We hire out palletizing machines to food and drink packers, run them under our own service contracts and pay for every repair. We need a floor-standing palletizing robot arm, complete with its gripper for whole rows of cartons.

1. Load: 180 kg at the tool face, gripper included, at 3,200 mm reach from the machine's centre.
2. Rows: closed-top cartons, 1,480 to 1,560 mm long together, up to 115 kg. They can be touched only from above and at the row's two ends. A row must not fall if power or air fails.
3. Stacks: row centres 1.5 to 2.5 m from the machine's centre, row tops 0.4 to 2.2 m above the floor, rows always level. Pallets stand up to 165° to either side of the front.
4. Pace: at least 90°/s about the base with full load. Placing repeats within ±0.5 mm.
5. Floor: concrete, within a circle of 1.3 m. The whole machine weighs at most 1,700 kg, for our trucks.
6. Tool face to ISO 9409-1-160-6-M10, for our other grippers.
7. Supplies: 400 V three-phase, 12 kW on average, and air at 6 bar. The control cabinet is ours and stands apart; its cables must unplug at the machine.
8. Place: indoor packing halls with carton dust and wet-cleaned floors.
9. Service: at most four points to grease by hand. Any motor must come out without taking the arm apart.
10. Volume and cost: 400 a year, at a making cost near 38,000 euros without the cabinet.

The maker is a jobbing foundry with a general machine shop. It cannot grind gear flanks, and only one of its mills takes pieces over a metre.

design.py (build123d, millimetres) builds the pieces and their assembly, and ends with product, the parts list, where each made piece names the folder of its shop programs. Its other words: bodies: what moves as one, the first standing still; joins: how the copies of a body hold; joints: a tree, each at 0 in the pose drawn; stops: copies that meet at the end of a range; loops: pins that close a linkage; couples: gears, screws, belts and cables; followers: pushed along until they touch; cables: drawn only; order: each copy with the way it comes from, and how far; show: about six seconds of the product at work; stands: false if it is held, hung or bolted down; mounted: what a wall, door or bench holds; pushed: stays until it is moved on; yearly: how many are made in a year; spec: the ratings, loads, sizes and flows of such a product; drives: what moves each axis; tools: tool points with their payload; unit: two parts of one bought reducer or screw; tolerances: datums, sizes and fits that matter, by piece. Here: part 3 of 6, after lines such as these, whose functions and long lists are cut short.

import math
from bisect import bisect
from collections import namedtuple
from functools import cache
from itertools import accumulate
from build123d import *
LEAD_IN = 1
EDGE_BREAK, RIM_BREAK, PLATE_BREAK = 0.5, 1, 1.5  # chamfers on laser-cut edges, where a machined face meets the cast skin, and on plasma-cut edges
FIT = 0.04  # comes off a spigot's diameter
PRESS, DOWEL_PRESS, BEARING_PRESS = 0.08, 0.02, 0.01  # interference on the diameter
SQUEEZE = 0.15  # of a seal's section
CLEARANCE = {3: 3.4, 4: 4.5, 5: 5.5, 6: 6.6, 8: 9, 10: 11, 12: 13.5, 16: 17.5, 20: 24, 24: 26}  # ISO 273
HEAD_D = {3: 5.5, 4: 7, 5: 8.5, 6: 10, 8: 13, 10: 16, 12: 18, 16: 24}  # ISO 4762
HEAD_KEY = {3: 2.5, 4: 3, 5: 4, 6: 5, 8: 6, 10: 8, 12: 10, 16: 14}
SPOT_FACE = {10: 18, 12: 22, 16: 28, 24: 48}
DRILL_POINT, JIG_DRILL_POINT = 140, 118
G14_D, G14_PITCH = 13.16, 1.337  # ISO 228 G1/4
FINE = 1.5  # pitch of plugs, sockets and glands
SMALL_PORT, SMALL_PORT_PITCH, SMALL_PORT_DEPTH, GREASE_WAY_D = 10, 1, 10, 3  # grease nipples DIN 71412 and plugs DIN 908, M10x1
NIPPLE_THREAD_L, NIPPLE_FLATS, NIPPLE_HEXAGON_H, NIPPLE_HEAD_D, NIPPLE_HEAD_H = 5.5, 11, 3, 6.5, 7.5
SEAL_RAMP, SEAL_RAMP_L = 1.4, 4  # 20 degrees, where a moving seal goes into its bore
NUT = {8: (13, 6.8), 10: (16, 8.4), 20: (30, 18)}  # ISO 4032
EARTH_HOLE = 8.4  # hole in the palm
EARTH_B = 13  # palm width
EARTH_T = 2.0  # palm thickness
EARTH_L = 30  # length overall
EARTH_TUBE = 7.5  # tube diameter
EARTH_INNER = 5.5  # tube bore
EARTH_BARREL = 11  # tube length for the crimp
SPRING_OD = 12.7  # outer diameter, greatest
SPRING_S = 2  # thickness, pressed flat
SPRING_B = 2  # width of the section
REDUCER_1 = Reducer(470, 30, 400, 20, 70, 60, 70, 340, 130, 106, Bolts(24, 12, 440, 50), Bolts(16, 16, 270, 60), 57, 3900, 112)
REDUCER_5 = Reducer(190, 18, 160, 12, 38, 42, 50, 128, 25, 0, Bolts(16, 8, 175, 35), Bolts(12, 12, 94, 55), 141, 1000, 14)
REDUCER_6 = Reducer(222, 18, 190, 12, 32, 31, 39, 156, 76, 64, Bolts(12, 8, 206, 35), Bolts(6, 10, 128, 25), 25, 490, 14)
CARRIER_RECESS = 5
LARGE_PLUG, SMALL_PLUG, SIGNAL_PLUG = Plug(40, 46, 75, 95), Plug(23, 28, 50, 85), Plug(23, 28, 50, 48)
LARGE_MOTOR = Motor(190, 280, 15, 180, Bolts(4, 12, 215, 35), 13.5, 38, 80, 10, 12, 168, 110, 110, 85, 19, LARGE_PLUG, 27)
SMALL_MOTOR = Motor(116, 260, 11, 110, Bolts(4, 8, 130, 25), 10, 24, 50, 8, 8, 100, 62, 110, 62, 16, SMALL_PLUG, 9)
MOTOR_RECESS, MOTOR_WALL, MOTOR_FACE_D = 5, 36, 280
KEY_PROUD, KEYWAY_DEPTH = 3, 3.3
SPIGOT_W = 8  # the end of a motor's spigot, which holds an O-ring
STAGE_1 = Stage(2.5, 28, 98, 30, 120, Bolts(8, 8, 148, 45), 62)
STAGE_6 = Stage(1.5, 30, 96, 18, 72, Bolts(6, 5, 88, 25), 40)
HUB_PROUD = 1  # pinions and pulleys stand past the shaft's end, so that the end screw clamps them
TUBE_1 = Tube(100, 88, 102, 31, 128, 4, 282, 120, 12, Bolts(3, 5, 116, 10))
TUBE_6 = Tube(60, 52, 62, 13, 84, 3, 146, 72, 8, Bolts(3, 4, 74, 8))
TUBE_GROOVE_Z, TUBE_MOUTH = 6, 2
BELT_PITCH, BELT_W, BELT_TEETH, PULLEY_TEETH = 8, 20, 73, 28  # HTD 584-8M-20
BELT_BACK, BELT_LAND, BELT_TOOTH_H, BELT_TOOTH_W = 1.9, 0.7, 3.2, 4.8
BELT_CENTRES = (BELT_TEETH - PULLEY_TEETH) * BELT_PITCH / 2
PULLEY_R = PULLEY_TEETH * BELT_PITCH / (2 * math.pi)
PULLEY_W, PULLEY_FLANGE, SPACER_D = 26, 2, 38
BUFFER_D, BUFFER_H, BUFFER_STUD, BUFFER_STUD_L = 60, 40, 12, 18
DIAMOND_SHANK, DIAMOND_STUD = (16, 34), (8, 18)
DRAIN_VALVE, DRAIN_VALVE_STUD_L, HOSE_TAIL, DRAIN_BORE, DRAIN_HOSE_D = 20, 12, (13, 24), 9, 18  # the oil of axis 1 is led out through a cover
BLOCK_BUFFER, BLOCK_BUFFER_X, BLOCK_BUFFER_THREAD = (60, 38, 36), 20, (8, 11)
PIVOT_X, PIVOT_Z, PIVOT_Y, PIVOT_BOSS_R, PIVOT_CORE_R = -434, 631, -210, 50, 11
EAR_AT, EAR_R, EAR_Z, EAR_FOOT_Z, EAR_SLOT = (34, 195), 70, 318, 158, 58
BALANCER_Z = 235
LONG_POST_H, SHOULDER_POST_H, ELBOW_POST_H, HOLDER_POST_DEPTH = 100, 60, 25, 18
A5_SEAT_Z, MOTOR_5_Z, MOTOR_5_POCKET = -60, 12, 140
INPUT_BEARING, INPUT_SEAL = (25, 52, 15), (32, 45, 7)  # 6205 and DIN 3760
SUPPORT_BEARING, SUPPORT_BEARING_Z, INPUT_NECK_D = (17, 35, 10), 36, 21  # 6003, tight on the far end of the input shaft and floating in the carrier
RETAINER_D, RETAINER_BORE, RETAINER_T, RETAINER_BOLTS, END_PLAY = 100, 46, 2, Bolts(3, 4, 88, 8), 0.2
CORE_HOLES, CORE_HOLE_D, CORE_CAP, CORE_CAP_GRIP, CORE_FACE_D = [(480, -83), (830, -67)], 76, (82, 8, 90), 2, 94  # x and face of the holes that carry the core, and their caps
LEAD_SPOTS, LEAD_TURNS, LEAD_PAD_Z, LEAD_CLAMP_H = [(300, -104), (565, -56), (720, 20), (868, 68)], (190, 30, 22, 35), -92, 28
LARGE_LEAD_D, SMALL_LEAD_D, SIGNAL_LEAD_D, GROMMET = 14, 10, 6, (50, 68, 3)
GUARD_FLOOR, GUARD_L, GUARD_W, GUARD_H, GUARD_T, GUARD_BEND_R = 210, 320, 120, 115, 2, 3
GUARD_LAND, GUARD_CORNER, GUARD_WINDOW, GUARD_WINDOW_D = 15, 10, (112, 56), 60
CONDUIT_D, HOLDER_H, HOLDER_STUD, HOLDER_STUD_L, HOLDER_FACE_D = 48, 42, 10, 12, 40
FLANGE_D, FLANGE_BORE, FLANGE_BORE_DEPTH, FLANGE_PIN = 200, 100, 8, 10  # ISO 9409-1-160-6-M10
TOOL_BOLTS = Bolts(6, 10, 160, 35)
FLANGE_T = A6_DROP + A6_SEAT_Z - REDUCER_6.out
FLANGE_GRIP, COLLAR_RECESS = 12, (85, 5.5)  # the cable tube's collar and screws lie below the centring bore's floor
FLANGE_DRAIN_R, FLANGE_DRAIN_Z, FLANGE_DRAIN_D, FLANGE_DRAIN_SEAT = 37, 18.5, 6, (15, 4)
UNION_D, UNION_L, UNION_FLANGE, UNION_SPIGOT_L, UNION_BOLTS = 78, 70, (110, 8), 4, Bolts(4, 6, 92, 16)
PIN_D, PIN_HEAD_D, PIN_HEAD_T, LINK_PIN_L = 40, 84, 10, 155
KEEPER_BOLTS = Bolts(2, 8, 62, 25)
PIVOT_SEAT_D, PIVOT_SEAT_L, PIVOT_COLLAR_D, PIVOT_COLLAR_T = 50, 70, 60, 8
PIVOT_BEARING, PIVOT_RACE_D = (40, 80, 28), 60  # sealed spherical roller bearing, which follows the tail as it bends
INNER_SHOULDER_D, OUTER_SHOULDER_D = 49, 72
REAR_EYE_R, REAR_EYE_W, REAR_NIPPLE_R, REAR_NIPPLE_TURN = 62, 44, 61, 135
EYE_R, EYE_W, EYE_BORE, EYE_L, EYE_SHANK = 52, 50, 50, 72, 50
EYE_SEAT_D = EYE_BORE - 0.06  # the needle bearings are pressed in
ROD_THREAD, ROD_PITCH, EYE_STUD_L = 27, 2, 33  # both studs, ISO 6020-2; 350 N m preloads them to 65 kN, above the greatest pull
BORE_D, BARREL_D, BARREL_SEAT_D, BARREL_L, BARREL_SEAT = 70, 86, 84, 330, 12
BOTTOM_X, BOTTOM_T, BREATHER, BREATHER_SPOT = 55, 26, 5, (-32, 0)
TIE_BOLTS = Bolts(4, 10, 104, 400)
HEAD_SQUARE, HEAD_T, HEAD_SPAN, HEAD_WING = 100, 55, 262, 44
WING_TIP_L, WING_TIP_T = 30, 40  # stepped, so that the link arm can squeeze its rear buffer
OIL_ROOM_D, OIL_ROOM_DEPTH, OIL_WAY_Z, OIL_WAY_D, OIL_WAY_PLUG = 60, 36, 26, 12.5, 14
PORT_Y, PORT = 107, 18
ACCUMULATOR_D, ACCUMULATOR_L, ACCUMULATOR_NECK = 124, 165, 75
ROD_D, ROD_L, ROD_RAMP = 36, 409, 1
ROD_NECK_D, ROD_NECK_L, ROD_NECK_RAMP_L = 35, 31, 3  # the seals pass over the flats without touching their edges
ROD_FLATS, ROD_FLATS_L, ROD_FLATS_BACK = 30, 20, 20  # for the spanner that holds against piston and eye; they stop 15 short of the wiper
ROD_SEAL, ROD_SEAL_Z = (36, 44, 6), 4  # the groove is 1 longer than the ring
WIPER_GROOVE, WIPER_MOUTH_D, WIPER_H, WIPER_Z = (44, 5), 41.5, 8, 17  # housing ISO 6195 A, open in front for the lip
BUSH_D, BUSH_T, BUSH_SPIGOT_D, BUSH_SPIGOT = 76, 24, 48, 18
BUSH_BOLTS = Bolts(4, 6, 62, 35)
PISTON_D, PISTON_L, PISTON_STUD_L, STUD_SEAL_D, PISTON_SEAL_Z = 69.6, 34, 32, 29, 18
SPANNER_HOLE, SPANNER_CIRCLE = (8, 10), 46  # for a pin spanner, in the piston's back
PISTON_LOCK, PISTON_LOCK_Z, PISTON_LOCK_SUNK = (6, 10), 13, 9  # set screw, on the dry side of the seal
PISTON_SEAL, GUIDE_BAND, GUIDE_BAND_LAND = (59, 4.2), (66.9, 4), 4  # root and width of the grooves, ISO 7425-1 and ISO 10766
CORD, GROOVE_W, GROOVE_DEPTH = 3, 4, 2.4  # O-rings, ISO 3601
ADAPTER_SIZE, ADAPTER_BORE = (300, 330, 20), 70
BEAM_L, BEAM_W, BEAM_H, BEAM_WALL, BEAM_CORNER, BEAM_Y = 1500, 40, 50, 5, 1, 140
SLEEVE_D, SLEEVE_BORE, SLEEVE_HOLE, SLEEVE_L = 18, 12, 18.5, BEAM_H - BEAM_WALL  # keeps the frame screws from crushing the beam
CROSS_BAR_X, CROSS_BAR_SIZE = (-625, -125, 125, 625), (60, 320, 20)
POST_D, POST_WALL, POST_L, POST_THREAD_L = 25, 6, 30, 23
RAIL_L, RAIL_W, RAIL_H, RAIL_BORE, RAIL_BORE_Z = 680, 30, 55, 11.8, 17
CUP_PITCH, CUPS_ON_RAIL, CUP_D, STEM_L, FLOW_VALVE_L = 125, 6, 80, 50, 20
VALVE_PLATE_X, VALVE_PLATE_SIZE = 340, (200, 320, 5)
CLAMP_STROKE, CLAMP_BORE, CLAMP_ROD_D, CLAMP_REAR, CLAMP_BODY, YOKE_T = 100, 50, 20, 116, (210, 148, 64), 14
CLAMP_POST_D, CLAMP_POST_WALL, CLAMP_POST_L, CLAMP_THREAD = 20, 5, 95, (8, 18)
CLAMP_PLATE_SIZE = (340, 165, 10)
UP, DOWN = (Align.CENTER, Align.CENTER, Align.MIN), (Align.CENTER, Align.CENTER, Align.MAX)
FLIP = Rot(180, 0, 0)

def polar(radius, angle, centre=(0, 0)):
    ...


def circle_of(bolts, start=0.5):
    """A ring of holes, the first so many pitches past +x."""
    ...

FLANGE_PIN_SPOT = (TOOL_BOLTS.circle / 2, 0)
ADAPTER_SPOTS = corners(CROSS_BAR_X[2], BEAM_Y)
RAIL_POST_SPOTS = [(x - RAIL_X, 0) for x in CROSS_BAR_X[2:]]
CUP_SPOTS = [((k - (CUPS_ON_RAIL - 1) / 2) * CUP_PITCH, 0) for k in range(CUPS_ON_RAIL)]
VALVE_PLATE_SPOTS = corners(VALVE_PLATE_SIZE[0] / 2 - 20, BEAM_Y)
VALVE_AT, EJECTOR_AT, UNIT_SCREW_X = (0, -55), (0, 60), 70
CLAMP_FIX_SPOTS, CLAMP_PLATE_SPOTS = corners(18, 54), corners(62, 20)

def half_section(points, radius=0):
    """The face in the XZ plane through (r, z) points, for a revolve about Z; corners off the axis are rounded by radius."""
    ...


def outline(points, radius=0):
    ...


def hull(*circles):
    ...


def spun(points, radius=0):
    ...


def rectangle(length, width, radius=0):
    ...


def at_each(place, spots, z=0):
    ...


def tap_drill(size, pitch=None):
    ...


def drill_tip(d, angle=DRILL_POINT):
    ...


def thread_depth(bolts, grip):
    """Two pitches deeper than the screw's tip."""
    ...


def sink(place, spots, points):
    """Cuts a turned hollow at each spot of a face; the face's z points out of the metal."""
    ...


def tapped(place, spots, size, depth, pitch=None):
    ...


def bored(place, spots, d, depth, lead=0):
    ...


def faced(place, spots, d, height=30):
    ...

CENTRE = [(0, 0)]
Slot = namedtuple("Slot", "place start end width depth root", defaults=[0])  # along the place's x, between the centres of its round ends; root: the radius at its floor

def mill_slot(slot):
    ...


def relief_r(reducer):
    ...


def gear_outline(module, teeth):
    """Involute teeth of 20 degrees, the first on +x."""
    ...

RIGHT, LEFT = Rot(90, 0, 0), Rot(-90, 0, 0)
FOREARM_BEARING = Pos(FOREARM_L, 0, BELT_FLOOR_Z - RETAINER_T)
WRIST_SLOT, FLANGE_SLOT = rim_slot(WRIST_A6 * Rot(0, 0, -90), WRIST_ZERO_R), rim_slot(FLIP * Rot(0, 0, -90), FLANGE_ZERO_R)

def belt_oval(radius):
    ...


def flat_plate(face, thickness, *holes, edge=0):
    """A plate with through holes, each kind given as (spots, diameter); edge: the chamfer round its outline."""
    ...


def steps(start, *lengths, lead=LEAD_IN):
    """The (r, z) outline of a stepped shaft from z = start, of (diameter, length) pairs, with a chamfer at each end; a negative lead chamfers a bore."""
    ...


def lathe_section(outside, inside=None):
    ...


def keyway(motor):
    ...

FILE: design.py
def pinion(stage, motor):
    length = motor.shaft_l + HUB_PROUD
    with BuildPart() as gear:
        Cylinder(stage.hub_d / 2, length, align=DOWN)
        extrude(Pos(0, 0, -length) * gear_outline(stage.module, stage.pinion), stage.width, dir=(0, 0, 1))
        revolve(lathe_section(steps(-length, (motor.shaft_d, length), lead=-LEAD_IN / 2)), Axis.Z, mode=Mode.SUBTRACT)
        extrude(keyway(motor), -length, mode=Mode.SUBTRACT)
    return gear.part


def centre_gear(stage):
    top = Pos(0, 0, stage.width)
    with BuildPart() as gear:
        extrude(gear_outline(stage.module, stage.wheel), stage.width, dir=(0, 0, 1))
        bored(FLIP, CENTRE, stage.bore, stage.width, LEAD_IN)
        bored(top, circle_of(stage.bolts), CLEARANCE[stage.bolts.size], stage.width)
    return gear.part


def make_a1_pinion():
    return pinion(STAGE_1, LARGE_MOTOR)


def make_a6_pinion():
    return pinion(STAGE_6, SMALL_MOTOR)


def make_a1_centre_gear():
    return centre_gear(STAGE_1)


def make_a6_centre_gear():
    return centre_gear(STAGE_6)


def tube_outline(tube):
    """Collar, seat with its lead-in, and the running face for the seal."""
    points = steps(-tube.collar_t, (tube.collar_d, tube.collar_t), (tube.seat_d - 3 * FIT, tube.seat_l), (tube.d, tube.length - tube.seat_l))
    return [(r, z - 2 * LEAD_IN if z == tube.seat_l and r > tube.d / 2 else z) for r, z in points]


def tube_bore(tube):
    return steps(-tube.collar_t, (tube.bore, tube.collar_t + tube.length), lead=-TUBE_MOUTH)


def cable_tube(tube):
    with BuildPart() as sleeve:
        revolve(lathe_section(tube_outline(tube), tube_bore(tube)), Axis.Z)
        o_ring_groove(tube.seat_d, TUBE_GROOVE_Z)
        bored(Location(), circle_of(tube.bolts), CLEARANCE[tube.bolts.size], tube.collar_t)
    return sleeve.part


def make_a1_cable_tube():
    return cable_tube(TUBE_1)


def make_a6_cable_tube():
    return cable_tube(TUBE_6)


def ring(bore, d, width):
    with BuildPart() as piece:
        Cylinder(d / 2, width, align=UP)
        Hole(bore / 2)
    return piece.part


SPACER_L = SMALL_MOTOR.shaft_l + HUB_PROUD - PULLEY_W
SPACER_BORE = SMALL_MOTOR.shaft_d + 0.5


def make_pulley_spacer():
    with BuildPart() as spacer:
        Cylinder(SPACER_D / 2, SPACER_L, align=UP)
        Hole(SPACER_BORE / 2)
        extrude(keyway(SMALL_MOTOR), SPACER_L, mode=Mode.SUBTRACT)
    return spacer.part


INPUT_SPACER = (INPUT_BEARING[0] + 0.2, INPUT_SEAL[0], MOTOR_5_Z + SPACER_L - FOREARM_BEARING.position.Z + END_PLAY)


def make_input_spacer():
    """The end screw clamps the driven pulley, this ring and the bearing's inner ring against the shaft's shoulder."""
    return ring(*INPUT_SPACER)


COLLAR_6_Z = FLANGE_BORE_DEPTH + COLLAR_RECESS[1]
FLANGE_CARRIER = Pos(0, 0, FLANGE_T) * Rot(0, 0, 15)
FLANGE_FLOOR = Pos(0, 0, COLLAR_6_Z) * FLIP
FLANGE_DRAIN = Pos(FLANGE_D / 2 - FLANGE_DRAIN_SEAT[1], 0, FLANGE_DRAIN_Z) * Rot(0, 90, 0)
FLANGE_SUMP, FLANGE_DRAIN_L = Pos(FLANGE_DRAIN_R, 0, FLANGE_T), FLANGE_DRAIN.position.X - FLANGE_DRAIN_R - 1
FLANGE_OUTSIDE = steps(0, (FLANGE_D, FLANGE_T + CARRIER_RECESS))
FLANGE_TOOL_SIDE = (steps(0, (FLANGE_BORE, FLANGE_BORE_DEPTH), lead=-LEAD_IN)[:2] + steps(0, (FLANGE_BORE, FLANGE_BORE_DEPTH), COLLAR_RECESS, lead=0)[1:]
                    + [(TUBE_6.seat_d / 2 + LEAD_IN, COLLAR_6_Z), (TUBE_6.seat_d / 2, COLLAR_6_Z + 2.5 * LEAD_IN)])
FLANGE_CARRIER_SIDE = steps(COLLAR_6_Z, (TUBE_6.seat_d, FLANGE_T - COLLAR_6_Z), (REDUCER_6.carrier_d, CARRIER_RECESS), lead=-LEAD_IN)[2:]


def drilled(place, d, depth):
    sink(place, CENTRE, [(0, 0), (d / 2, 0), (d / 2, -depth), (0, -depth - drill_tip(d, JIG_DRILL_POINT))])


def make_tool_flange():
    bolts = REDUCER_6.out_bolts
    with BuildPart() as flange:
        revolve(lathe_section(FLANGE_OUTSIDE, FLANGE_TOOL_SIDE + FLANGE_CARRIER_SIDE), Axis.Z)
        bored(FLANGE_CARRIER, circle_of(bolts), CLEARANCE[bolts.size], FLANGE_GRIP)
        bored(FLANGE_CARRIER * Pos(0, 0, -FLANGE_GRIP), circle_of(bolts), SPOT_FACE[bolts.size], FLANGE_T)
        tapped(FLIP, circle_of(TOOL_BOLTS), TOOL_BOLTS.size, thread_depth(TOOL_BOLTS, ADAPTER_SIZE[2]))
        bored(FLIP, [FLANGE_PIN_SPOT], FLANGE_PIN - DOWEL_PRESS, FLANGE_PIN, LEAD_IN / 2)
        tapped(FLANGE_FLOOR, circle_of(TUBE_6.bolts), TUBE_6.bolts.size, thread_depth(TUBE_6.bolts, TUBE_6.collar_t))
        faced(FLANGE_DRAIN, CENTRE, FLANGE_DRAIN_SEAT[0])
        tapped(FLANGE_DRAIN, CENTRE, SMALL_PORT, SMALL_PORT_DEPTH, SMALL_PORT_PITCH)
        drilled(FLANGE_DRAIN, FLANGE_DRAIN_D, FLANGE_DRAIN_L)
        drilled(FLANGE_SUMP, FLANGE_DRAIN_D + 1, FLANGE_T - FLANGE_DRAIN_Z)
        mill_slot(FLANGE_SLOT)
    return flange.part


# ---------------------------------------------------------------- counterbalance
RELIEF_W, RELIEF_DEPTH, RELIEF_R = 5, 1.5, 1  # thread undercuts, DIN 76
JOURNAL_D, PIVOT_JOURNAL_D = PIN_D - FIT, PIN_D - FIT / 2
BEARING_Z = PIVOT_Y + BALANCER_Z - PIVOT_BEARING[2] / 2  # from the boss to the bearing's inner ring
PIVOT_END_Z = BEARING_Z + PIVOT_BEARING[2] - 0.5
LINK_PIN_OUTLINE = steps(-LINK_PIN_L, (JOURNAL_D, LINK_PIN_L), (PIN_HEAD_D, PIN_HEAD_T))
PIVOT_PIN_OUTLINE = steps(-PIVOT_SEAT_L, (PIVOT_SEAT_D + PRESS, PIVOT_SEAT_L), (PIVOT_COLLAR_D, PIVOT_COLLAR_T), (INNER_SHOULDER_D, BEARING_Z - PIVOT_COLLAR_T), (PIVOT_JOURNAL_D, PIVOT_END_Z - BEARING_Z))
PIN_CAP_D, PIN_CAP_T, PIN_CAP_GAP = 92, 6, 0.5  # the cap's rim keeps the cylinder from rolling on its bearing
PIN_CAP_HUB = (REAR_EYE_W - PIVOT_BEARING[2]) / 2 + PIN_CAP_GAP
PIN_CAP_OUTLINE = steps(0, (INNER_SHOULDER_D, PIN_CAP_HUB), (PIN_CAP_D, PIN_CAP_T))
PIN_SCREW, PIN_SCREW_L, PIN_THREAD_L = 12, 40, 28
LINK_PIN_HEAD, LINK_PIN_SIDE = Pos(0, 0, PIN_HEAD_T), Pos(JOURNAL_D / 2, 0, BALANCER_Z - EAR_Z) * Rot(0, 90, 0)
GREASE_BORE_D, GREASE_BORE_L = 8, PIN_HEAD_T + EAR_Z - BALANCER_Z + 2


def make_link_pin():
    with BuildPart() as pin:
        revolve(lathe_section(LINK_PIN_OUTLINE), Axis.Z)
        bored(LINK_PIN_HEAD, circle_of(KEEPER_BOLTS), CLEARANCE[KEEPER_BOLTS.size], PIN_HEAD_T)
        tapped(LINK_PIN_HEAD, CENTRE, SMALL_PORT, SMALL_PORT_DEPTH, SMALL_PORT_PITCH)
        drilled(LINK_PIN_HEAD, GREASE_BORE_D, GREASE_BORE_L)
        drilled(LINK_PIN_SIDE, GREASE_WAY_D, JOURNAL_D / 2)
    return pin.part


def make_pivot_pin():
    with BuildPart() as pin:
        revolve(lathe_section(PIVOT_PIN_OUTLINE), Axis.Z)
        for end in (Pos(0, 0, PIVOT_END_Z), Pos(0, 0, -PIVOT_SEAT_L) * FLIP):
            tapped(end, CENTRE, PIN_SCREW, PIN_THREAD_L)
    return pin.part


def make_pin_cap():
    with BuildPart() as cap:
        revolve(lathe_section(PIN_CAP_OUTLINE), Axis.Z)
        Hole(CLEARANCE[PIN_SCREW] / 2)
    return cap.part


EYE_END = Pos(EYE_L, 0, 0) * Rot(0, 90, 0)


def eye_outline():
    return hull((0, 0, EYE_R), (EYE_L - 5, 5 - EYE_SHANK / 2, 5), (EYE_L - 5, EYE_SHANK / 2 - 5, 5))


def make_cylinder_eye():
    with BuildPart() as eye:
        extrude(eye_outline(), EYE_W / 2, both=True)
        bored(Pos(0, 0, EYE_W / 2), CENTRE, EYE_SEAT_D, EYE_W, LEAD_IN)
        tapped(EYE_END, CENTRE, ROD_THREAD, EYE_STUD_L + 2 * ROD_PITCH, ROD_PITCH)
    return eye.part


def stud(d, length):
    """Thread and undercut of a stud, from its tip."""
    return (d, length - RELIEF_W), (d - 2 * RELIEF_DEPTH, RELIEF_W)


BOTTOM_FACE = Pos(BOTTOM_X + BOTTOM_T, 0, 0) * Rot(0, 90, 0)
BOTTOM_MOUTH = Pos(0, 0, -REAR_EYE_W / 2) * FLIP
BOTTOM_NIPPLE = Rot(0, 0, REAR_NIPPLE_TURN) * Pos(REAR_NIPPLE_R, 0, 0) * Rot(0, 90, 0)
BOTTOM_SEAT = (PIVOT_BEARING[1] - 3 * BEARING_PRESS, (REAR_EYE_W + PIVOT_BEARING[2]) / 2)  # N7


def bottom_outline():
    with BuildSketch() as side:
        Circle(REAR_EYE_R)
        Rectangle(BOTTOM_X + BOTTOM_T, HEAD_SQUARE, align=(Align.MIN, Align.CENTER))
        fillet(side.vertices().filter_by_position(Axis.X, 1, BOTTOM_X), 15)
        split(bisect_by=Plane(BOTTOM_NIPPLE), keep=Keep.BOTTOM)
    return side.face()


def make_cylinder_bottom():
    """Rear eye and bottom in one piece, so that the tie rods set the accumulators square to the pivot; x runs along the cylinder."""
    side = bottom_outline()
    with BuildPart() as bottom:
        extrude(side, REAR_EYE_W / 2, both=True)
        extrude(BOTTOM_FACE * rectangle(HEAD_SQUARE, HEAD_SQUARE), -BOTTOM_T)
        bored(BOTTOM_MOUTH, CENTRE, OUTER_SHOULDER_D, REAR_EYE_W)
        bored(BOTTOM_MOUTH, CENTRE, *BOTTOM_SEAT, LEAD_IN)
        tapped(BOTTOM_NIPPLE, CENTRE, SMALL_PORT, SMALL_PORT_DEPTH, SMALL_PORT_PITCH)
        drilled(BOTTOM_NIPPLE, GREASE_WAY_D, REAR_EYE_R / 2)
        bored(BOTTOM_FACE, CENTRE, BARREL_SEAT_D, BARREL_SEAT, LEAD_IN)
        bored(BOTTOM_FACE, circle_of(TIE_BOLTS), TIE_BOLTS.size, BOTTOM_T)
        bored(BOTTOM_FACE, [BREATHER_SPOT], BREATHER, BOTTOM_T)
    return bottom.part


BARREL_END_L = BARREL_SEAT + 2
BARREL_OUTLINE = steps(0, (BARREL_SEAT_D - FIT, BARREL_END_L), (BARREL_D, BARREL_L - 2 * BARREL_END_L), (BARREL_SEAT_D - FIT, BARREL_END_L))
BARREL_GROOVES = (BARREL_SEAT / 2, BARREL_L - BARREL_SEAT / 2)
BARREL_BORE = [(BORE_D / 2 + SEAL_RAMP, 0), (BORE_D / 2, SEAL_RAMP_L), (BORE_D / 2, BARREL_L - SEAL_RAMP_L), (BORE_D / 2 + SEAL_RAMP, BARREL_L)]


def o_ring_groove(d, z):
    add(Pos(0, 0, z - GROOVE_W / 2) * ring(d - 2 * GROOVE_DEPTH, d + 2, GROOVE_W), mode=Mode.SUBTRACT)


def face_groove(place, bore, depth=GROOVE_DEPTH):
    """The groove in a face for an O-ring of that bore."""
    add(place * FLIP * ring(bore + CORD - GROOVE_W, bore + CORD + GROOVE_W, depth), mode=Mode.SUBTRACT)


def make_cylinder_barrel():
    with BuildPart() as barrel:
        revolve(lathe_section(BARREL_OUTLINE, BARREL_BORE), Axis.Z)
        for z in BARREL_GROOVES:
            o_ring_groove(BARREL_SEAT_D, z)
    return barrel.part


HEAD_ENDS = [Rot(0, 0, turn) * Pos(0, HEAD_SPAN / 2, OIL_WAY_Z) * LEFT for turn in (0, 180)]
HEAD_SIDE, SIDE_PORT_SPOTS = Pos(-HEAD_WING / 2, 0, OIL_WAY_Z) * Rot(0, -90, 0), [(0, 90), (0, -90)]  # gauge and filling coupling
PORT_SPOTS = [(0, PORT_Y), (0, -PORT_Y)]
PORT_DEPTH, OIL_WAY_PLUG_DEPTH = 15, 15


def head_outline():
    square, wing, span = HEAD_SQUARE / 2, HEAD_WING / 2, HEAD_SPAN / 2
    side = [(wing, -span), (wing, -square - 22), (square, -square), (square, square), (wing, square + 22), (wing, span)]
    return outline(side + [(-x, -y) for x, y in side], 12)


def make_cylinder_head():
    front = Pos(0, 0, HEAD_T)
    with BuildPart() as head:
        extrude(head_outline(), HEAD_T)
        with Locations(*[(0, side * HEAD_SPAN / 2, WING_TIP_T) for side in (1, -1)]):
            Box(HEAD_SQUARE, 2 * WING_TIP_L, HEAD_T, align=UP, mode=Mode.SUBTRACT)
        bored(FLIP, CENTRE, BARREL_SEAT_D, BARREL_SEAT, LEAD_IN)
        bored(FLIP, CENTRE, OIL_ROOM_D, OIL_ROOM_DEPTH)
        bored(front, CENTRE, BUSH_SPIGOT_D, HEAD_T, LEAD_IN)
        bored(front, circle_of(TIE_BOLTS), CLEARANCE[TIE_BOLTS.size], HEAD_T)
        tapped(front, circle_of(BUSH_BOLTS, 0), BUSH_BOLTS.size, thread_depth(BUSH_BOLTS, BUSH_T))
        bored(FLIP, PORT_SPOTS, PORT, PORT_DEPTH)
        bored(FLIP, PORT_SPOTS, tap_drill(PORT, FINE), OIL_WAY_Z)
        tapped(HEAD_SIDE, SIDE_PORT_SPOTS, OIL_WAY_PLUG, OIL_WAY_PLUG_DEPTH, FINE)
        for end in HEAD_ENDS:
            bored(end, CENTRE, OIL_WAY_D, HEAD_SPAN / 2)
            bored(end, CENTRE, OIL_WAY_PLUG, OIL_WAY_PLUG_DEPTH)
    return head.part


BUSH_OUTSIDE = steps(-BUSH_SPIGOT, (BUSH_SPIGOT_D - FIT, BUSH_SPIGOT), (BUSH_D, BUSH_T), lead=LEAD_IN / 2)
WIPER_LAND = BUSH_T - WIPER_Z - WIPER_GROOVE[1]
BUSH_INSIDE = steps(-BUSH_SPIGOT, (ROD_D, BUSH_SPIGOT + BUSH_T - WIPER_LAND), (WIPER_MOUTH_D, WIPER_LAND), lead=-LEAD_IN / 2)
BUSH_GROOVES = [(ROD_SEAL_Z, ROD_SEAL[1], ROD_SEAL[2] + 1), (WIPER_Z, *WIPER_GROOVE)]


def make_guide_bush():
    """The gland: its guide runs in the oil, behind the rod seal and the wiper."""
    with BuildPart() as bush:
        revolve(lathe_section(BUSH_OUTSIDE, BUSH_INSIDE), Axis.Z)
        o_ring_groove(BUSH_SPIGOT_D, -BUSH_SPIGOT / 2)
        for z, d, length in BUSH_GROOVES:
            bored(Pos(0, 0, z + length), CENTRE, d, length)
        with Locations(*circle_of(BUSH_BOLTS, 0)):
            Hole(CLEARANCE[BUSH_BOLTS.size] / 2)
    return bush.part


ROD_RUN_D = ROD_D - 2 * FIT
ROD_LEAD_IN = [(ROD_RUN_D / 2, ROD_L - ROD_NECK_L - ROD_NECK_RAMP_L), (ROD_NECK_D / 2, ROD_L - ROD_NECK_L), (ROD_NECK_D / 2, ROD_L - ROD_NECK_RAMP_L), (ROD_RUN_D / 2 - ROD_RAMP, ROD_L)]
ROD_FLAT_CUTS = [Slot(Plane((side * ROD_D / 2, 0, ROD_L - ROD_FLATS_BACK), x_dir=(0, 1, 0), z_dir=(side, 0, 0)).location, -ROD_FLATS_L, ROD_FLATS_L, ROD_FLATS_L, (ROD_D - ROD_FLATS) / 2, 2)
                 for side in (1, -1)]


def make_piston_rod():
    points = steps(-PISTON_STUD_L, *stud(ROD_THREAD, PISTON_STUD_L), (ROD_RUN_D, ROD_L), *stud(ROD_THREAD, EYE_STUD_L)[::-1])
    shoulder = points.index((ROD_RUN_D / 2, ROD_L))
    side = lathe_section(points[:shoulder] + ROD_LEAD_IN + points[shoulder + 1:])
    roots = [v for v in side.vertices() if abs(v.X - ROD_THREAD / 2 + RELIEF_DEPTH) < 0.01]
    with BuildPart() as rod:
        revolve(side.fillet_2d(RELIEF_R, roots), Axis.Z)
        for flat in ROD_FLAT_CUTS:
            mill_slot(flat)
    return rod.part


PISTON_OUTLINE = steps(0, (PISTON_D, PISTON_L))
PISTON_GROOVES = [(PISTON_SEAL_Z, *PISTON_SEAL), (GUIDE_BAND_LAND, *GUIDE_BAND), (PISTON_L - GUIDE_BAND_LAND - GUIDE_BAND[1], *GUIDE_BAND)]
PISTON_SIDE, PISTON_WALL = Pos(PISTON_D / 2, 0, PISTON_LOCK_Z) * Rot(0, 90, 0), (PISTON_D - ROD_THREAD) / 2
SPANNER_SPOTS = [(0, SPANNER_CIRCLE / 2), (0, -SPANNER_CIRCLE / 2)]


def make_piston():
    with BuildPart() as piston:
        revolve(lathe_section(PISTON_OUTLINE), Axis.Z)
        Hole(ROD_THREAD / 2)
        bored(Pos(0, 0, PISTON_L), CENTRE, STUD_SEAL_D, RELIEF_W, LEAD_IN / 2)
        add([Pos(0, 0, z) * ring(root, BORE_D, width) for z, root, width in PISTON_GROOVES], mode=Mode.SUBTRACT)
        for spot in at_each(FLIP, SPANNER_SPOTS):
            drilled(spot, *SPANNER_HOLE)
        drilled(PISTON_SIDE, CLEARANCE[PISTON_LOCK[0]], PISTON_LOCK_SUNK)
        bored(PISTON_SIDE, CENTRE, PISTON_LOCK[0], PISTON_D / 2)
    return piston.part


# ---------------------------------------------------------------- gripper
CENTRING_RING_L, CENTRING_RING_BORE = 2 * FLANGE_BORE_DEPTH - 0.2, TUBE_6.collar_d + 2
CENTRING_RING_OUTLINE = steps(0, (FLANGE_BORE - FIT, CENTRING_RING_L))
ADAPTER_UNDERSIDE = Pos(0, 0, -ADAPTER_SIZE[2]) * FLIP


def adapter_outline():
    return rectangle(*ADAPTER_SIZE[:2], 15)


def make_adapter_plate():
    with BuildPart() as plate:
        extrude(adapter_outline(), -ADAPTER_SIZE[2])
        chamfer(plate.faces().filter_by(Plane.XY).edges(), EDGE_BREAK)
        Hole(ADAPTER_BORE / 2)
        bored(Location(), CENTRE, FLANGE_BORE, FLANGE_BORE_DEPTH, LEAD_IN)
        bored(Location(), [FLANGE_PIN_SPOT], FLANGE_PIN + 0.1, ADAPTER_SIZE[2], LEAD_IN / 2)
        bored(ADAPTER_UNDERSIDE, circle_of(UNION_BOLTS), UNION_BOLTS.size, ADAPTER_SIZE[2] - FLANGE_BORE_DEPTH)
        with Locations(*circle_of(TOOL_BOLTS), *ADAPTER_SPOTS):
            Hole(CLEARANCE[TOOL_BOLTS.size] / 2)
    return plate.part


def make_centring_ring():
    with BuildPart() as piece:
        revolve(lathe_section(CENTRING_RING_OUTLINE), Axis.Z)
        Hole(CENTRING_RING_BORE / 2)
    return piece.part


BEAM_SPOTS = [(x, 0) for x in CROSS_BAR_X]
BEAM_VALVE_SPOTS = [(VALVE_PLATE_X + x, 0) for x, _ in VALVE_PLATE_SPOTS[:2]]


def make_gripper_beam():
    with BuildPart() as beam:
        with BuildSketch(Plane.YZ):
            RectangleRounded(BEAM_W, BEAM_H, BEAM_CORNER)
            Rectangle(BEAM_W - 2 * BEAM_WALL, BEAM_H - 2 * BEAM_WALL, mode=Mode.SUBTRACT)
        extrude(amount=BEAM_L / 2, both=True)
        with Locations(*BEAM_SPOTS):
            Hole(SLEEVE_BORE / 2)
        bored(Pos(0, 0, BEAM_H / 2), BEAM_SPOTS, SLEEVE_HOLE, BEAM_WALL)
        bored(Pos(0, 0, BEAM_H / 2), BEAM_VALVE_SPOTS, 5, BEAM_WALL)
    return beam.part


def make_beam_sleeve():
    return ring(SLEEVE_BORE, SLEEVE_D, SLEEVE_L)


CROSS_BAR_SPOTS = [(0, BEAM_Y), (0, -BEAM_Y)]


def make_cross_bar():
    with BuildPart() as bar:
        Box(*CROSS_BAR_SIZE, align=UP)
        fillet(bar.edges().filter_by(Axis.Y), BEAM_CORNER)
        with Locations(*CROSS_BAR_SPOTS):
            Hole(CLEARANCE[10] / 2)
        with Locations(*CLAMP_FIX_SPOTS):
            Hole(CLEARANCE[CLAMP_THREAD[0]] / 2)
    return bar.part


def make_rail_post():
    return ring(POST_D - 2 * POST_WALL, POST_D, POST_L)


def make_clamp_post():
    return ring(CLAMP_POST_D - 2 * CLAMP_POST_WALL, CLAMP_POST_D, CLAMP_POST_L)


RAIL_PORT = Pos(0, -RAIL_W / 2, RAIL_BORE_Z) * RIGHT
RAIL_ENDS = [Pos(side * RAIL_L / 2, 0, RAIL_BORE_Z) * Rot(0, side * 90, 0) for side in (1, -1)]
RAIL_PORTS = [(FLIP, CUP_SPOTS), (RAIL_PORT, CENTRE), *((end, CENTRE) for end in RAIL_ENDS)]
G14_DEPTH, G14_STUD_L = 11, 8


def make_vacuum_rail():
    with BuildPart() as rail:
        with BuildSketch(Plane.YZ):
            RectangleRounded(RAIL_W, RAIL_H, BEAM_CORNER, align=(Align.CENTER, Align.MIN))
            with Locations((0, RAIL_BORE_Z)):
                Circle(RAIL_BORE / 2, mode=Mode.SUBTRACT)
        extrude(amount=RAIL_L / 2, both=True)
        for face, spots in RAIL_PORTS:
            tapped(face, spots, G14_D, G14_DEPTH, G14_PITCH)
        tapped(Pos(0, 0, RAIL_H), RAIL_POST_SPOTS, 10, POST_THREAD_L)
    return rail.part


UNIT_SPOTS = [(x + side * UNIT_SCREW_X, y) for x, y in (VALVE_AT, EJECTOR_AT) for side in (1, -1)]


def make_valve_plate():
    return flat_plate(rectangle(*VALVE_PLATE_SIZE[:2], 10), VALVE_PLATE_SIZE[2], (VALVE_PLATE_SPOTS, CLEARANCE[5]), (UNIT_SPOTS, 5), edge=EDGE_BREAK)


def clamp_outline():
    width, height, _ = CLAMP_PLATE_SIZE
    top, foot = CLAMP_BODY[2] / 2, CLAMP_BODY[2] / 2 - height
    side = [(width / 2, foot), (width / 2, foot + 50), (CLAMP_BODY[1] / 2, -top), (CLAMP_BODY[1] / 2, top)]
    return outline(side + [(-x, y) for x, y in side[::-1]], 8)


def make_clamp_plate():
    return flat_plate(clamp_outline(), CLAMP_PLATE_SIZE[2], (CLAMP_PLATE_SPOTS, CLEARANCE[8]), edge=EDGE_BREAK)


# ---------------------------------------------------------------- bought: cycloidal reducers, teeth and lobes undrawn
Inside = namedtuple("Inside", "bearing_r journal_r pin_r seal_z bearing_w crank_r planet_r")
LIP_SEAL_W, ECCENTRIC, CASE_RIB_H, CASE_POCKET_W = 6, 1.5, 22, 32


def inside(reducer):
    bearing_r, journal_r, seal_z = round(0.52 * reducer.carrier_d), round(0.43 * reducer.carrier_d), reducer.front - LIP_SEAL_W
    crank_r = (journal_r - 6 + reducer.input_d / 2) / 2
    return Inside(bearing_r, journal_r, (2 * bearing_r + journal_r) // 3, seal_z, round(0.22 * (reducer.rear + seal_z)), crank_r, crank_r - reducer.input_d / 2 - 0.5)


def crank_spots(reducer, start=0):
    return [polar(inside(reducer).crank_r, start + angle) for angle in (0, 120, 240)]


def make_reducer_case(reducer):
    r, i, pilot_r = reducer, inside(reducer), (reducer.spigot_d - FIT) / 2
    with BuildPart() as case:
        outside = [(pilot_r - 7, -r.rear), (pilot_r - 7, -r.pilot), (pilot_r, -r.pilot), (pilot_r, 0), (r.flange_d / 2, 0), (r.flange_d / 2, r.flange_t), (pilot_r - 2, r.flange_t), (pilot_r - 2, r.front)]
        pin_ring_w = i.seal_z + r.rear - 2 * i.bearing_w
        revolve(lathe_section(outside, steps(-r.rear, (2 * i.bearing_r, i.bearing_w), (2 * i.pin_r, pin_ring_w), (2 * i.bearing_r, i.bearing_w + LIP_SEAL_W), lead=0)), Axis.Z)
        o_ring_groove(r.spigot_d, -r.pilot / 2)
        if r is REDUCER_1:
            with BuildSketch(Plane.XY.offset(r.flange_t)):  # ribs between the screws' heads
                Circle(r.flange_d / 2)
                Circle(pilot_r - 3, mode=Mode.SUBTRACT)
                with PolarLocations(r.flange_d / 2, r.case_bolts.count, 180 / r.case_bolts.count):
                    SlotCenterToCenter(r.flange_d - r.case_bolts.circle, CASE_POCKET_W, mode=Mode.SUBTRACT)
            extrude(amount=CASE_RIB_H)
        bored(Pos(0, 0, r.flange_t), circle_of(r.case_bolts), CLEARANCE[r.case_bolts.size], r.flange_t)
    return case.part


def carrier_ring_bore(reducer):
    return round(2 * relief_r(reducer)) + 5


def make_reducer_carrier(reducer, grip):
    r, i = reducer, inside(reducer)
    front_z, rear = i.seal_z - i.bearing_w, Pos(0, 0, -r.rear)
    with BuildPart() as carrier:
        revolve(lathe_section(steps(front_z, (2 * i.journal_r - FIT, i.bearing_w), (r.carrier_d - FIT, r.out - i.seal_z), lead=0)), Axis.Z)
        with Locations(rear):
            Cylinder(i.journal_r - FIT / 2, i.bearing_w, align=UP)
            Cylinder(i.journal_r + 3, 1, align=DOWN)
        with Locations(*at_each(rear, crank_spots(r, 60))):
            Cylinder(0.6 * i.planet_r, r.rear + i.seal_z, align=UP)
        Hole(r.input_d / 2 + (1 if r is REDUCER_5 else FIT))
        if r is REDUCER_5:
            bored(Pos(0, 0, r.out), CENTRE, SUPPORT_BEARING[1] + FIT, r.out - SUPPORT_BEARING_Z + 1)
        bored(Pos(0, 0, r.out), CENTRE, r.input_d + 8, r.out - r.front)
        bored(Pos(0, 0, front_z + 4), crank_spots(r), i.planet_r, r.rear + front_z + 5)
        bored(Pos(0, 0, i.bearing_w / 2 - r.rear), crank_spots(r), 2 * i.planet_r + 3, i.bearing_w)
        bored(Pos(0, 0, r.out), circle_of(r.out_bolts), r.out_bolts.size, thread_depth(r.out_bolts, grip))
        face_groove(Pos(0, 0, r.out), carrier_ring_bore(r))
    return carrier.part


def make_main_bearing(reducer):
    i = inside(reducer)
    return ring(2 * i.journal_r, 2 * i.bearing_r, i.bearing_w)


def make_seal(shaft_d, d, width):
    return ring(shaft_d - SQUEEZE * (d - shaft_d), d, width)


def make_piston_seal():
    root, width = PISTON_SEAL
    return ring(root, BORE_D + SQUEEZE * (BORE_D - root), width - 0.2)


def make_rod_wiper():
    """Its foot lies in the groove and its lip stands out of the gland; as it is before the rod spreads it."""
    (d, width), rod_r, neck_r = WIPER_GROOVE, ROD_D / 2, WIPER_MOUTH_D / 2 - 0.25
    return spun([(rod_r + 0.5, 0), (d / 2, 0), (d / 2, width - 0.2), (neck_r, width - 0.2), (rod_r + 0.6, WIPER_H), (rod_r - 0.7, WIPER_H), (rod_r + 0.5, width - 1)])


def make_output_seal(reducer):
    return make_seal(reducer.carrier_d, 2 * inside(reducer).bearing_r, LIP_SEAL_W)


def disc_w(reducer):
    i = inside(reducer)
    return (i.seal_z + reducer.rear) / 2 - i.bearing_w


def make_cycloid_discs(reducer):
    i = inside(reducer)
    with BuildPart() as discs:
        with Locations(*[(side * ECCENTRIC, 0, i.bearing_w - reducer.rear + k * disc_w(reducer)) for k, side in enumerate((1, -1))]):
            Cylinder(i.pin_r - ECCENTRIC - 0.3, disc_w(reducer), align=UP)
        Hole(reducer.input_d / 2 + 2)
        with Locations(*crank_spots(reducer)):
            Hole(i.planet_r / 2)
        with Locations(*crank_spots(reducer, 60)):
            Hole(0.6 * i.planet_r + ECCENTRIC)
    return discs.part


def make_crankshaft(reducer):
    i = inside(reducer)
    with BuildPart() as crank:
        shaft_l = reducer.rear + i.seal_z - 1.5 * i.bearing_w + 4
        revolve(lathe_section(steps(-reducer.rear, (2 * i.planet_r, i.bearing_w / 2), (i.planet_r, shaft_l), lead=0)), Axis.Z)
    return crank.part


def make_input_gear(reducer, motor_face):
    motor = LARGE_MOTOR
    with BuildPart() as gear:
        with Locations((0, 0, motor_face)):
            Cylinder(reducer.input_d / 2, inside(reducer).bearing_w - reducer.rear - motor_face, align=UP)
            Cylinder(motor.shaft_d / 2, motor.shaft_l + HUB_PROUD, align=UP, mode=Mode.SUBTRACT)
        Hole(CLEARANCE[motor.end_screw] / 2)
        extrude(Pos(0, 0, motor_face) * keyway(motor), motor.shaft_l, mode=Mode.SUBTRACT)
    return gear.part


def make_input_sleeve(reducer, stage, gear_seat):
    with BuildPart() as sleeve:
        flange = (stage.bolts.circle + 3 * stage.bolts.size, -reducer.rear - 1.1 - gear_seat)
        revolve(lathe_section(steps(gear_seat - 6, (stage.bore - FIT, 6), flange, (reducer.input_d, reducer.rear + reducer.front + 1.2), (reducer.input_d + 6, 3), lead=0)), Axis.Z)
        Hole(reducer.bore / 2)
        bored(Pos(0, 0, gear_seat) * FLIP, circle_of(stage.bolts), stage.bolts.size, thread_depth(stage.bolts, stage.width))
    return sleeve.part


def make_key(motor, length):
    with BuildPart() as key:
        with BuildSketch(Plane.ZY.offset(-motor.shaft_d / 2 - KEY_PROUD)):
            with Locations((-length / 2, 0)):
                SlotOverall(length - 7, motor.key)
        extrude(amount=7)
    return key.part


def keyed_end(motor, length, mode=Mode.ADD):
    """Shaft end below z = 0, with its key, or the seat for it, and its tapped centre."""
    with BuildPart() as end:
        Cylinder((motor.shaft_d - FIT / 2) / 2, length, align=DOWN)
        add(make_key(motor, length), mode=mode)
        bored(Pos(0, 0, -length) * FLIP, CENTRE, motor.end_screw, 2.5 * motor.end_screw)
    return end.part


INPUT_5_SHOULDER = A5_SEAT_Z - MOTOR_5_Z - SPACER_L


def make_input_shaft():
    length, seat_l, run_l = inside(REDUCER_5).bearing_w - REDUCER_5.rear - INPUT_5_SHOULDER, INPUT_SPACER[2] + INPUT_BEARING[2], 30
    neck, journal = (INPUT_NECK_D, SUPPORT_BEARING_Z - INPUT_5_SHOULDER - length), (SUPPORT_BEARING[0] + BEARING_PRESS, SUPPORT_BEARING[2] + 1)
    with BuildPart() as shaft:
        revolve(lathe_section(steps(0, (SMALL_MOTOR.shaft_d - FIT / 2, HUB_PROUD), (REDUCER_5.input_d + BEARING_PRESS, length - HUB_PROUD), neck, journal, lead=0)), Axis.Z)
        revolve(lathe_section(steps(seat_l, (INPUT_SEAL[0], run_l), lead=0.7)), Axis.Z)
        add(keyed_end(SMALL_MOTOR, PULLEY_W - HUB_PROUD, Mode.SUBTRACT))
    return shaft.part


# ---------------------------------------------------------------- bought: servomotors
Bays = namedtuple("Bays", "journal front_bearing stator rear_bearing brake resolver")
END_WINDING, RESOLVER_D, RESOLVER_W, REAR_CAP_L = 18, 52, 16, 32


def bays(motor):
    stator = 12 + motor.bearing_w + END_WINDING
    rear_bearing = stator + motor.stack + END_WINDING + 4
    return Bays(5 * math.ceil((motor.shaft_d + 4) / 5), 8, stator, rear_bearing, rear_bearing + motor.bearing_w + 3, motor.length - REAR_CAP_L + 2)


def motor_sockets(motor):
    """The plug and the shoulder of the power and the resolver socket, with z the way that the cable leaves."""
    return [(plug, Pos((motor.square + plug.d) / 2 + 4, -plug.d / 2, motor.length - plug.back) * RIGHT) for plug in (motor.plug, SIGNAL_PLUG)]


def motor_ring_bore(motor):
    return motor.spigot_d - SPIGOT_W - CORD

def make_motor_housing(motor):
    b, cap_z = bays(motor), motor.length - REAR_CAP_L
    with BuildPart() as housing:
        extrude(rectangle(motor.square, motor.square, motor.square / 10), cap_z)
        notch = rectangle(60, 60, 8)
        for angle in (45, 135, 225, 315):
            extrude(Pos(*polar(motor.bolts.circle / 2 + 36 - motor.bolts.size, angle), motor.flange_t) * notch, motor.length, mode=Mode.SUBTRACT)
        seam = rectangle(motor.square + 2, motor.square + 2) - rectangle(motor.square - 3, motor.square - 3)
        for z in (b.stator, b.stator + motor.stack - 8):
            extrude(Pos(0, 0, z) * seam, 2, mode=Mode.SUBTRACT)
        with BuildSketch(Plane.XY.offset(cap_z)):
            RegularPolygon(0.44 * motor.square, 8, major_radius=False, rotation=22.5)
        extrude(amount=REAR_CAP_L - 8, taper=6)
        Cylinder(RESOLVER_D / 2 - 6, motor.length, align=UP)
        Cylinder((motor.spigot_d - FIT) / 2, MOTOR_RECESS - 1, align=DOWN)
        face_groove(Pos(0, 0, -MOTOR_RECESS) * FLIP, motor_ring_bore(motor))
        for plug, place in motor_sockets(motor):
            with Locations(place):
                Cylinder(plug.thread / 2, 12, align=UP)
            with Locations(place * Pos(-3, 0, 0)):
                Box(plug.d + 6, plug.d, plug.d, align=DOWN)
        room = steps(-MOTOR_RECESS, (motor.spigot_d - 2 * SPIGOT_W, MOTOR_RECESS + 2), (b.journal + 1, b.front_bearing - 2), (motor.bearing_d, motor.bearing_w),
                     (motor.stator_d, b.rear_bearing - b.front_bearing - motor.bearing_w), (motor.bearing_d, motor.bearing_w), (b.journal + 10, 3),
                     (0.8 * motor.stator_d, b.resolver - b.brake - 6), (RESOLVER_D, RESOLVER_W + 6), lead=0)
        revolve(lathe_section(room), Axis.Z, mode=Mode.SUBTRACT)
        bored(Pos(0, 0, motor.flange_t), circle_of(motor.bolts), motor.hole_d, motor.flange_t)
    return housing.part


def make_motor_stator(motor):
    start, bore = bays(motor).stator - END_WINDING, motor.rotor_d + 2
    with BuildPart() as stator:
        outside = steps(start, (motor.stator_d - 10, END_WINDING), (motor.stator_d, motor.stack), (motor.stator_d - 10, END_WINDING), lead=4)
        revolve(lathe_section(outside, steps(start, (bore + 6, END_WINDING), (bore, motor.stack), (bore + 6, END_WINDING), lead=-4)), Axis.Z)
    return stator.part


def make_motor_rotor(motor):
    b = bays(motor)
    collar, seat = (b.journal + 8, END_WINDING + 3.9), b.journal - FIT
    with BuildPart() as rotor:
        shaft = steps(0, (seat, b.front_bearing + motor.bearing_w + 0.1), collar, (motor.rotor_d, motor.stack), collar, (seat, b.resolver - b.rear_bearing - 4), (20 - FIT, RESOLVER_W + 3), lead=0)
        revolve(lathe_section(shaft), Axis.Z)
        add(keyed_end(motor, motor.shaft_l))
    return rotor.part


def make_motor_bearing(motor):
    return ring(bays(motor).journal, motor.bearing_d, motor.bearing_w)


def make_motor_brake(motor):
    b = bays(motor)
    return ring(b.journal + 0.5, 0.8 * motor.stator_d, b.resolver - b.brake - 6)


def make_resolver():
    return ring(20.5, RESOLVER_D, RESOLVER_W)


def make_motor_plug(size):
    with BuildPart() as plug:
        revolve(lathe_section(steps(0, (size.d, 18), (size.d - 4, size.length - 28), (size.d - 7, 10))), Axis.Z)
        bored(FLIP, CENTRE, size.thread, 14)
    return plug.part


def make_earth_lug():
    end = EARTH_L - EARTH_B / 2
    with BuildPart() as lug:
        with BuildSketch():
            Circle(EARTH_B / 2)
            with Locations((EARTH_B / 4, 0)):
                Rectangle(EARTH_B / 2 + 0.2, EARTH_B)
            Circle(EARTH_HOLE / 2, mode=Mode.SUBTRACT)
        extrude(amount=EARTH_T)
        with BuildSketch(Plane.YZ.offset(EARTH_B / 2)):  # the flat palm opens into the tube
            with Locations((0, EARTH_T / 2)):
                RectangleRounded(EARTH_B, EARTH_T, 0.2 * EARTH_T)
        with BuildSketch(Plane.YZ.offset(end - EARTH_BARREL)):
            with Locations((0, EARTH_TUBE / 2)):
                RectangleRounded(EARTH_TUBE, EARTH_TUBE, EARTH_TUBE / 2 - 0.02)  # as good as round
        loft()
        with BuildSketch(Plane.YZ.offset(end - EARTH_BARREL)):
            with Locations((0, EARTH_TUBE / 2)):
                Circle(EARTH_TUBE / 2)
        extrude(amount=EARTH_BARREL)
        with BuildSketch(Plane.YZ.offset(end)):
            with Locations((0, EARTH_TUBE / 2)):
                Circle(EARTH_INNER / 2)
        extrude(amount=-EARTH_BARREL, mode=Mode.SUBTRACT)
        with Locations((end - EARTH_BARREL + 1.3, 0, EARTH_TUBE)):
            Cylinder(0.8, EARTH_TUBE, mode=Mode.SUBTRACT)  # to see that the wire is home
    return lug.part


def make_spring_washer():
    with BuildPart() as washer:
        Cylinder(SPRING_OD / 2, SPRING_S, align=(Align.CENTER, Align.CENTER, Align.MIN))
        Cylinder(SPRING_OD / 2 - SPRING_B, 3 * SPRING_S, mode=Mode.SUBTRACT)
        with Locations(Location((SPRING_OD / 2, 0, SPRING_S / 2), (30, 0, 0))):  # the slanting split
            Box(SPRING_OD / 2, 0.12 * SPRING_B + 0.1, 4 * SPRING_S, mode=Mode.SUBTRACT)
    return washer.part


# ---------------------------------------------------------------- bought: belt drive, fittings and gripper units


def make_timing_pulley():
    land_r = PULLEY_R - BELT_LAND
    with BuildPart() as pulley:
        with BuildSketch():
            Circle(land_r)
            with PolarLocations(land_r - 0.8, PULLEY_TEETH):
                Circle(BELT_TOOTH_W / 2 + 0.4, mode=Mode.SUBTRACT)
        extrude(amount=-PULLEY_W)
        with Locations((0, 0, 0), (0, 0, PULLEY_FLANGE - PULLEY_W)):
            Cylinder(PULLEY_R + 3, PULLEY_FLANGE, align=DOWN)
        Hole(SMALL_MOTOR.shaft_d / 2)
        extrude(keyway(SMALL_MOTOR), -PULLEY_W, mode=Mode.SUBTRACT)
    return pulley.part


def on_belt(along, height):
    """The point so far along the pitch line, clockwise from the top of the motor's pulley, and so far outside it."""
    lap, along = divmod(along, BELT_TEETH * BELT_PITCH / 2)
    r, side = PULLEY_R + height, -1 if lap % 2 else 1
    x, y = (along - BELT_CENTRES / 2, r) if along < BELT_CENTRES else polar(r, 90 - math.degrees((along - BELT_CENTRES) / PULLEY_R), (BELT_CENTRES / 2, 0))
    return side * x, side * y


def make_timing_belt():
    tooth = [(-BELT_TOOTH_W / 2, 0), (-1.1, BELT_TOOTH_H), (1.1, BELT_TOOTH_H), (BELT_TOOTH_W / 2, 0)]
    with BuildPart() as belt:
        extrude(belt_oval(PULLEY_R + BELT_BACK), BELT_W / 2, both=True)
        teeth = outline([on_belt(k * BELT_PITCH + along, -BELT_LAND - depth) for k in range(BELT_TEETH) for along, depth in tooth])
        extrude(teeth, BELT_W, both=True, mode=Mode.SUBTRACT)
    return belt.part


def hexagon(flats):
    return outline([polar(flats / math.sqrt(3), 60 * k) for k in range(6)])


@cache
def make_cap_screw(size, length):
    with BuildPart() as screw:
        revolve(lathe_section(steps(-length, (size, length), (HEAD_D[size], size), lead=size / 12)), Axis.Z)
        extrude(Pos(0, 0, size) * hexagon(HEAD_KEY[size]), -0.55 * size, mode=Mode.SUBTRACT)
    return screw.part


def make_button_screw(size, length):
    """ISO 7380."""
    head_r, head_h = 0.95 * size, 0.55 * size
    with BuildPart() as screw:
        with BuildSketch(Plane.XZ):
            with BuildLine():
                Polyline((0.4 * size, head_h), (0, head_h), (0, -length), (size / 2 - 0.4, -length), (size / 2, 0.4 - length), (size / 2, 0), (head_r, 0), (head_r, 0.3))
                RadiusArc((0.4 * size, head_h), (head_r, 0.3), 1.1 * size)
            make_face()
        revolve(axis=Axis.Z)
        extrude(Pos(0, 0, head_h) * hexagon(0.625 * size), -0.6 * head_h, mode=Mode.SUBTRACT)
    return screw.part


def make_set_screw(size, length):
    with BuildPart() as screw:
        add(make_rod(size, length))
        extrude(hexagon(size / 2), -0.6 * size, mode=Mode.SUBTRACT)
    return screw.part


def make_fitting(thread, thread_l, flats, hexagon_h, *above, bore=0):
    """A hexagon on z = 0 with a threaded stud below it, and (diameter, length) steps above it."""
    with BuildPart() as fitting:
        Cylinder(thread / 2, thread_l, align=DOWN)
        extrude(hexagon(flats), hexagon_h)
        if above:
            revolve(lathe_section(steps(hexagon_h, *above, lead=0)), Axis.Z)
        if bore:
            Hole(bore / 2)
    return fitting.part


def make_drain_valve():
    tail_end = -DRAIN_VALVE_STUD_L - HOSE_TAIL[1]
    with BuildPart() as valve:
        add(make_fitting(DRAIN_VALVE, DRAIN_VALVE_STUD_L, 27, 8, (20, 3), (25, 14)))
        Cylinder(HOSE_TAIL[0] / 2, -tail_end, align=DOWN)
        bored(Pos(0, 0, tail_end) * FLIP, CENTRE, DRAIN_BORE, -tail_end)
    return valve.part


def make_nut(size):
    flats, height = NUT[size]
    return flat_plate(hexagon(flats), height, (CENTRE, size))


def make_rod(d, length):
    with BuildPart() as rod:
        revolve(lathe_section(steps(-length, (d, length), lead=0.6)), Axis.Z)
    return rod.part


def make_dowel(d, length):
    with BuildPart() as pin:
        revolve(lathe_section(steps(0, (d, length), lead=d / 10)), Axis.Z)
    return pin.part


def make_diamond_pin(d, height):
    """Its head is relieved along y, so that it only sets the turn about its round mate; a nut draws it onto the plate."""
    (shank_d, shank_l), (_, stud_l) = DIAMOND_SHANK, DIAMOND_STUD
    with BuildPart() as pin:
        revolve(lathe_section(steps(-shank_l - stud_l, DIAMOND_STUD, (shank_d - FIT / 2, shank_l), (d, height))), Axis.Z)
        with BuildSketch():
            Circle(d)
            Polygon((0.75 * d, 0), (0, 0.42 * d), (-0.75 * d, 0), (0, -0.42 * d), mode=Mode.SUBTRACT)
        extrude(amount=height, mode=Mode.SUBTRACT)
    return pin.part


def make_stop_buffer():
    with BuildPart() as buffer:
        Cylinder(BUFFER_D / 2, BUFFER_H, align=UP)
        fillet(buffer.edges().sort_by(Axis.Z)[-1], 4)
        Cylinder(BUFFER_STUD / 2, BUFFER_STUD_L, align=DOWN)
    return buffer.part


def make_block_buffer():
    with BuildPart() as buffer:
        extrude(rectangle(*BLOCK_BUFFER[:2], 4), BLOCK_BUFFER[2], taper=4)
        bored(FLIP, CENTRE, *BLOCK_BUFFER_THREAD)
    return buffer.part


def make_grease_nipple():
    with BuildPart() as nipple:
        Cylinder(SMALL_PORT / 2, NIPPLE_THREAD_L, align=DOWN)
        chamfer(nipple.edges().group_by(Axis.Z)[0], 0.6)
        with BuildSketch():
            RegularPolygon(NIPPLE_FLATS / 2, 6, major_radius=False, rotation=30)
        extrude(amount=NIPPLE_HEXAGON_H)
        with BuildSketch(Plane(origin=(0, 0, NIPPLE_HEXAGON_H), x_dir=(1, 0, 0), z_dir=(0, -1, 0))):
            Polygon((0, 0), (3, 0), (2.45, 1.4), (2.45, 2.8), (NIPPLE_HEAD_D / 2, 3.8), (NIPPLE_HEAD_D / 2, 4.9), (1.6, NIPPLE_HEAD_H), (0, NIPPLE_HEAD_H), align=None)
        revolve(axis=Axis.Z)
        with Locations((0, 0, NIPPLE_HEXAGON_H + NIPPLE_HEAD_H)):
            Cylinder(1, 1, mode=Mode.SUBTRACT)
            with Locations((0, 0, -0.9)):
                Sphere(0.9)  # the ball that closes it
        with Locations((0, 0, -NIPPLE_THREAD_L)):
            Cylinder(1.25, NIPPLE_THREAD_L + NIPPLE_HEXAGON_H, align=UP, mode=Mode.SUBTRACT)
    return nipple.part


def make_screw_plug(thread, thread_l, collar_d):
    with BuildPart() as plug:
        revolve(lathe_section(steps(-thread_l, (thread, thread_l), (collar_d, 3), lead=0.5)), Axis.Z)
        extrude(Pos(0, 0, 3) * hexagon(thread // 2), -7, mode=Mode.SUBTRACT)
    return plug.part


def make_standoff(size, stud_l, flats, height, depth):
    with BuildPart() as standoff:
        add(make_fitting(size, stud_l, flats, height))
        bored(Pos(0, 0, height), CENTRE, size, depth)
    return standoff.part


def make_holder_post(height):
    return make_standoff(HOLDER_STUD, HOLDER_STUD_L, 19, height, HOLDER_POST_DEPTH)


def o_ring_bore(d):
    return round(d - 2 * GROOVE_DEPTH)


def make_o_ring(bore):
    with BuildPart() as seal:
        Torus((bore + CORD) / 2, CORD / 2)
    return seal.part


def make_hose_holder(bore, height=HOLDER_H, wall=9, width=32):
    with BuildPart() as holder:
        Cylinder(HOLDER_STUD / 2, HOLDER_STUD_L, align=DOWN)
        Cylinder(width / 2 - 2, height - bore / 2 - 2, align=UP)
        add(Pos(-width / 2, 0, height) * Rot(0, 90, 0) * ring(bore, bore + 2 * wall, width))
    return holder.part


def make_lead_clamp(bore):
    return make_hose_holder(bore, LEAD_CLAMP_H, 7, 24)


def make_grommet():
    bore, d, lip = GROMMET
    with BuildPart() as grommet:
        revolve(lathe_section(steps(-lip, (d, lip), (GUARD_WINDOW_D, GUARD_T), (d, lip)), steps(-lip, (bore, 2 * lip + GUARD_T), lead=-2)), Axis.Z)
    return grommet.part


def make_core_cap():
    """As it is before its hole squeezes it."""
    d, length, rim_d = CORE_CAP
    with BuildPart() as cap:
        revolve(lathe_section(steps(-length, (d + CORE_CAP_GRIP, length), (rim_d, 3))), Axis.Z)
        bored(Pos(0, 0, -length) * FLIP, CENTRE, d - 10, length - 3)
    return cap.part


def make_accumulator():
    with BuildPart() as accumulator:
        add(make_fitting(PORT, 12, 32, 16, (26, ACCUMULATOR_NECK - 10)))
        shell_r, top = ACCUMULATOR_D / 2, ACCUMULATOR_NECK + ACCUMULATOR_L
        revolve(half_section([(0, ACCUMULATOR_NECK), (shell_r, ACCUMULATOR_NECK), (shell_r, top - 12), (0, top - 12)], shell_r - 4), Axis.Z)
        Cylinder(11, top, align=UP)
        bored(Pos(0, 0, -12) * FLIP, CENTRE, 10, 60)
    return accumulator.part


def make_flow_valve():
    with BuildPart() as valve:
        add(make_standoff(G14_D, G14_STUD_L, 19, FLOW_VALVE_L, G14_DEPTH))
        Hole(2)
    return valve.part


def make_cup_stem():
    return make_fitting(G14_D, G14_STUD_L, 19, 8, (16, 24), (11, STEM_L - 32), (19, 6), (13, 10), bore=6)


def make_suction_cup():
    outside = [(10.5, 0), (10.5, 10), (CUP_D / 2 - 3, 22), (CUP_D / 2 - 3, 25), (20, 37), (CUP_D / 2, 54)]
    with BuildPart() as cup:
        revolve(lathe_section(outside, [(r - 4, z) for r, z in outside]), Axis.Z)
    return cup.part


UNION_DRUM = (UNION_D - 22, UNION_L - 20)
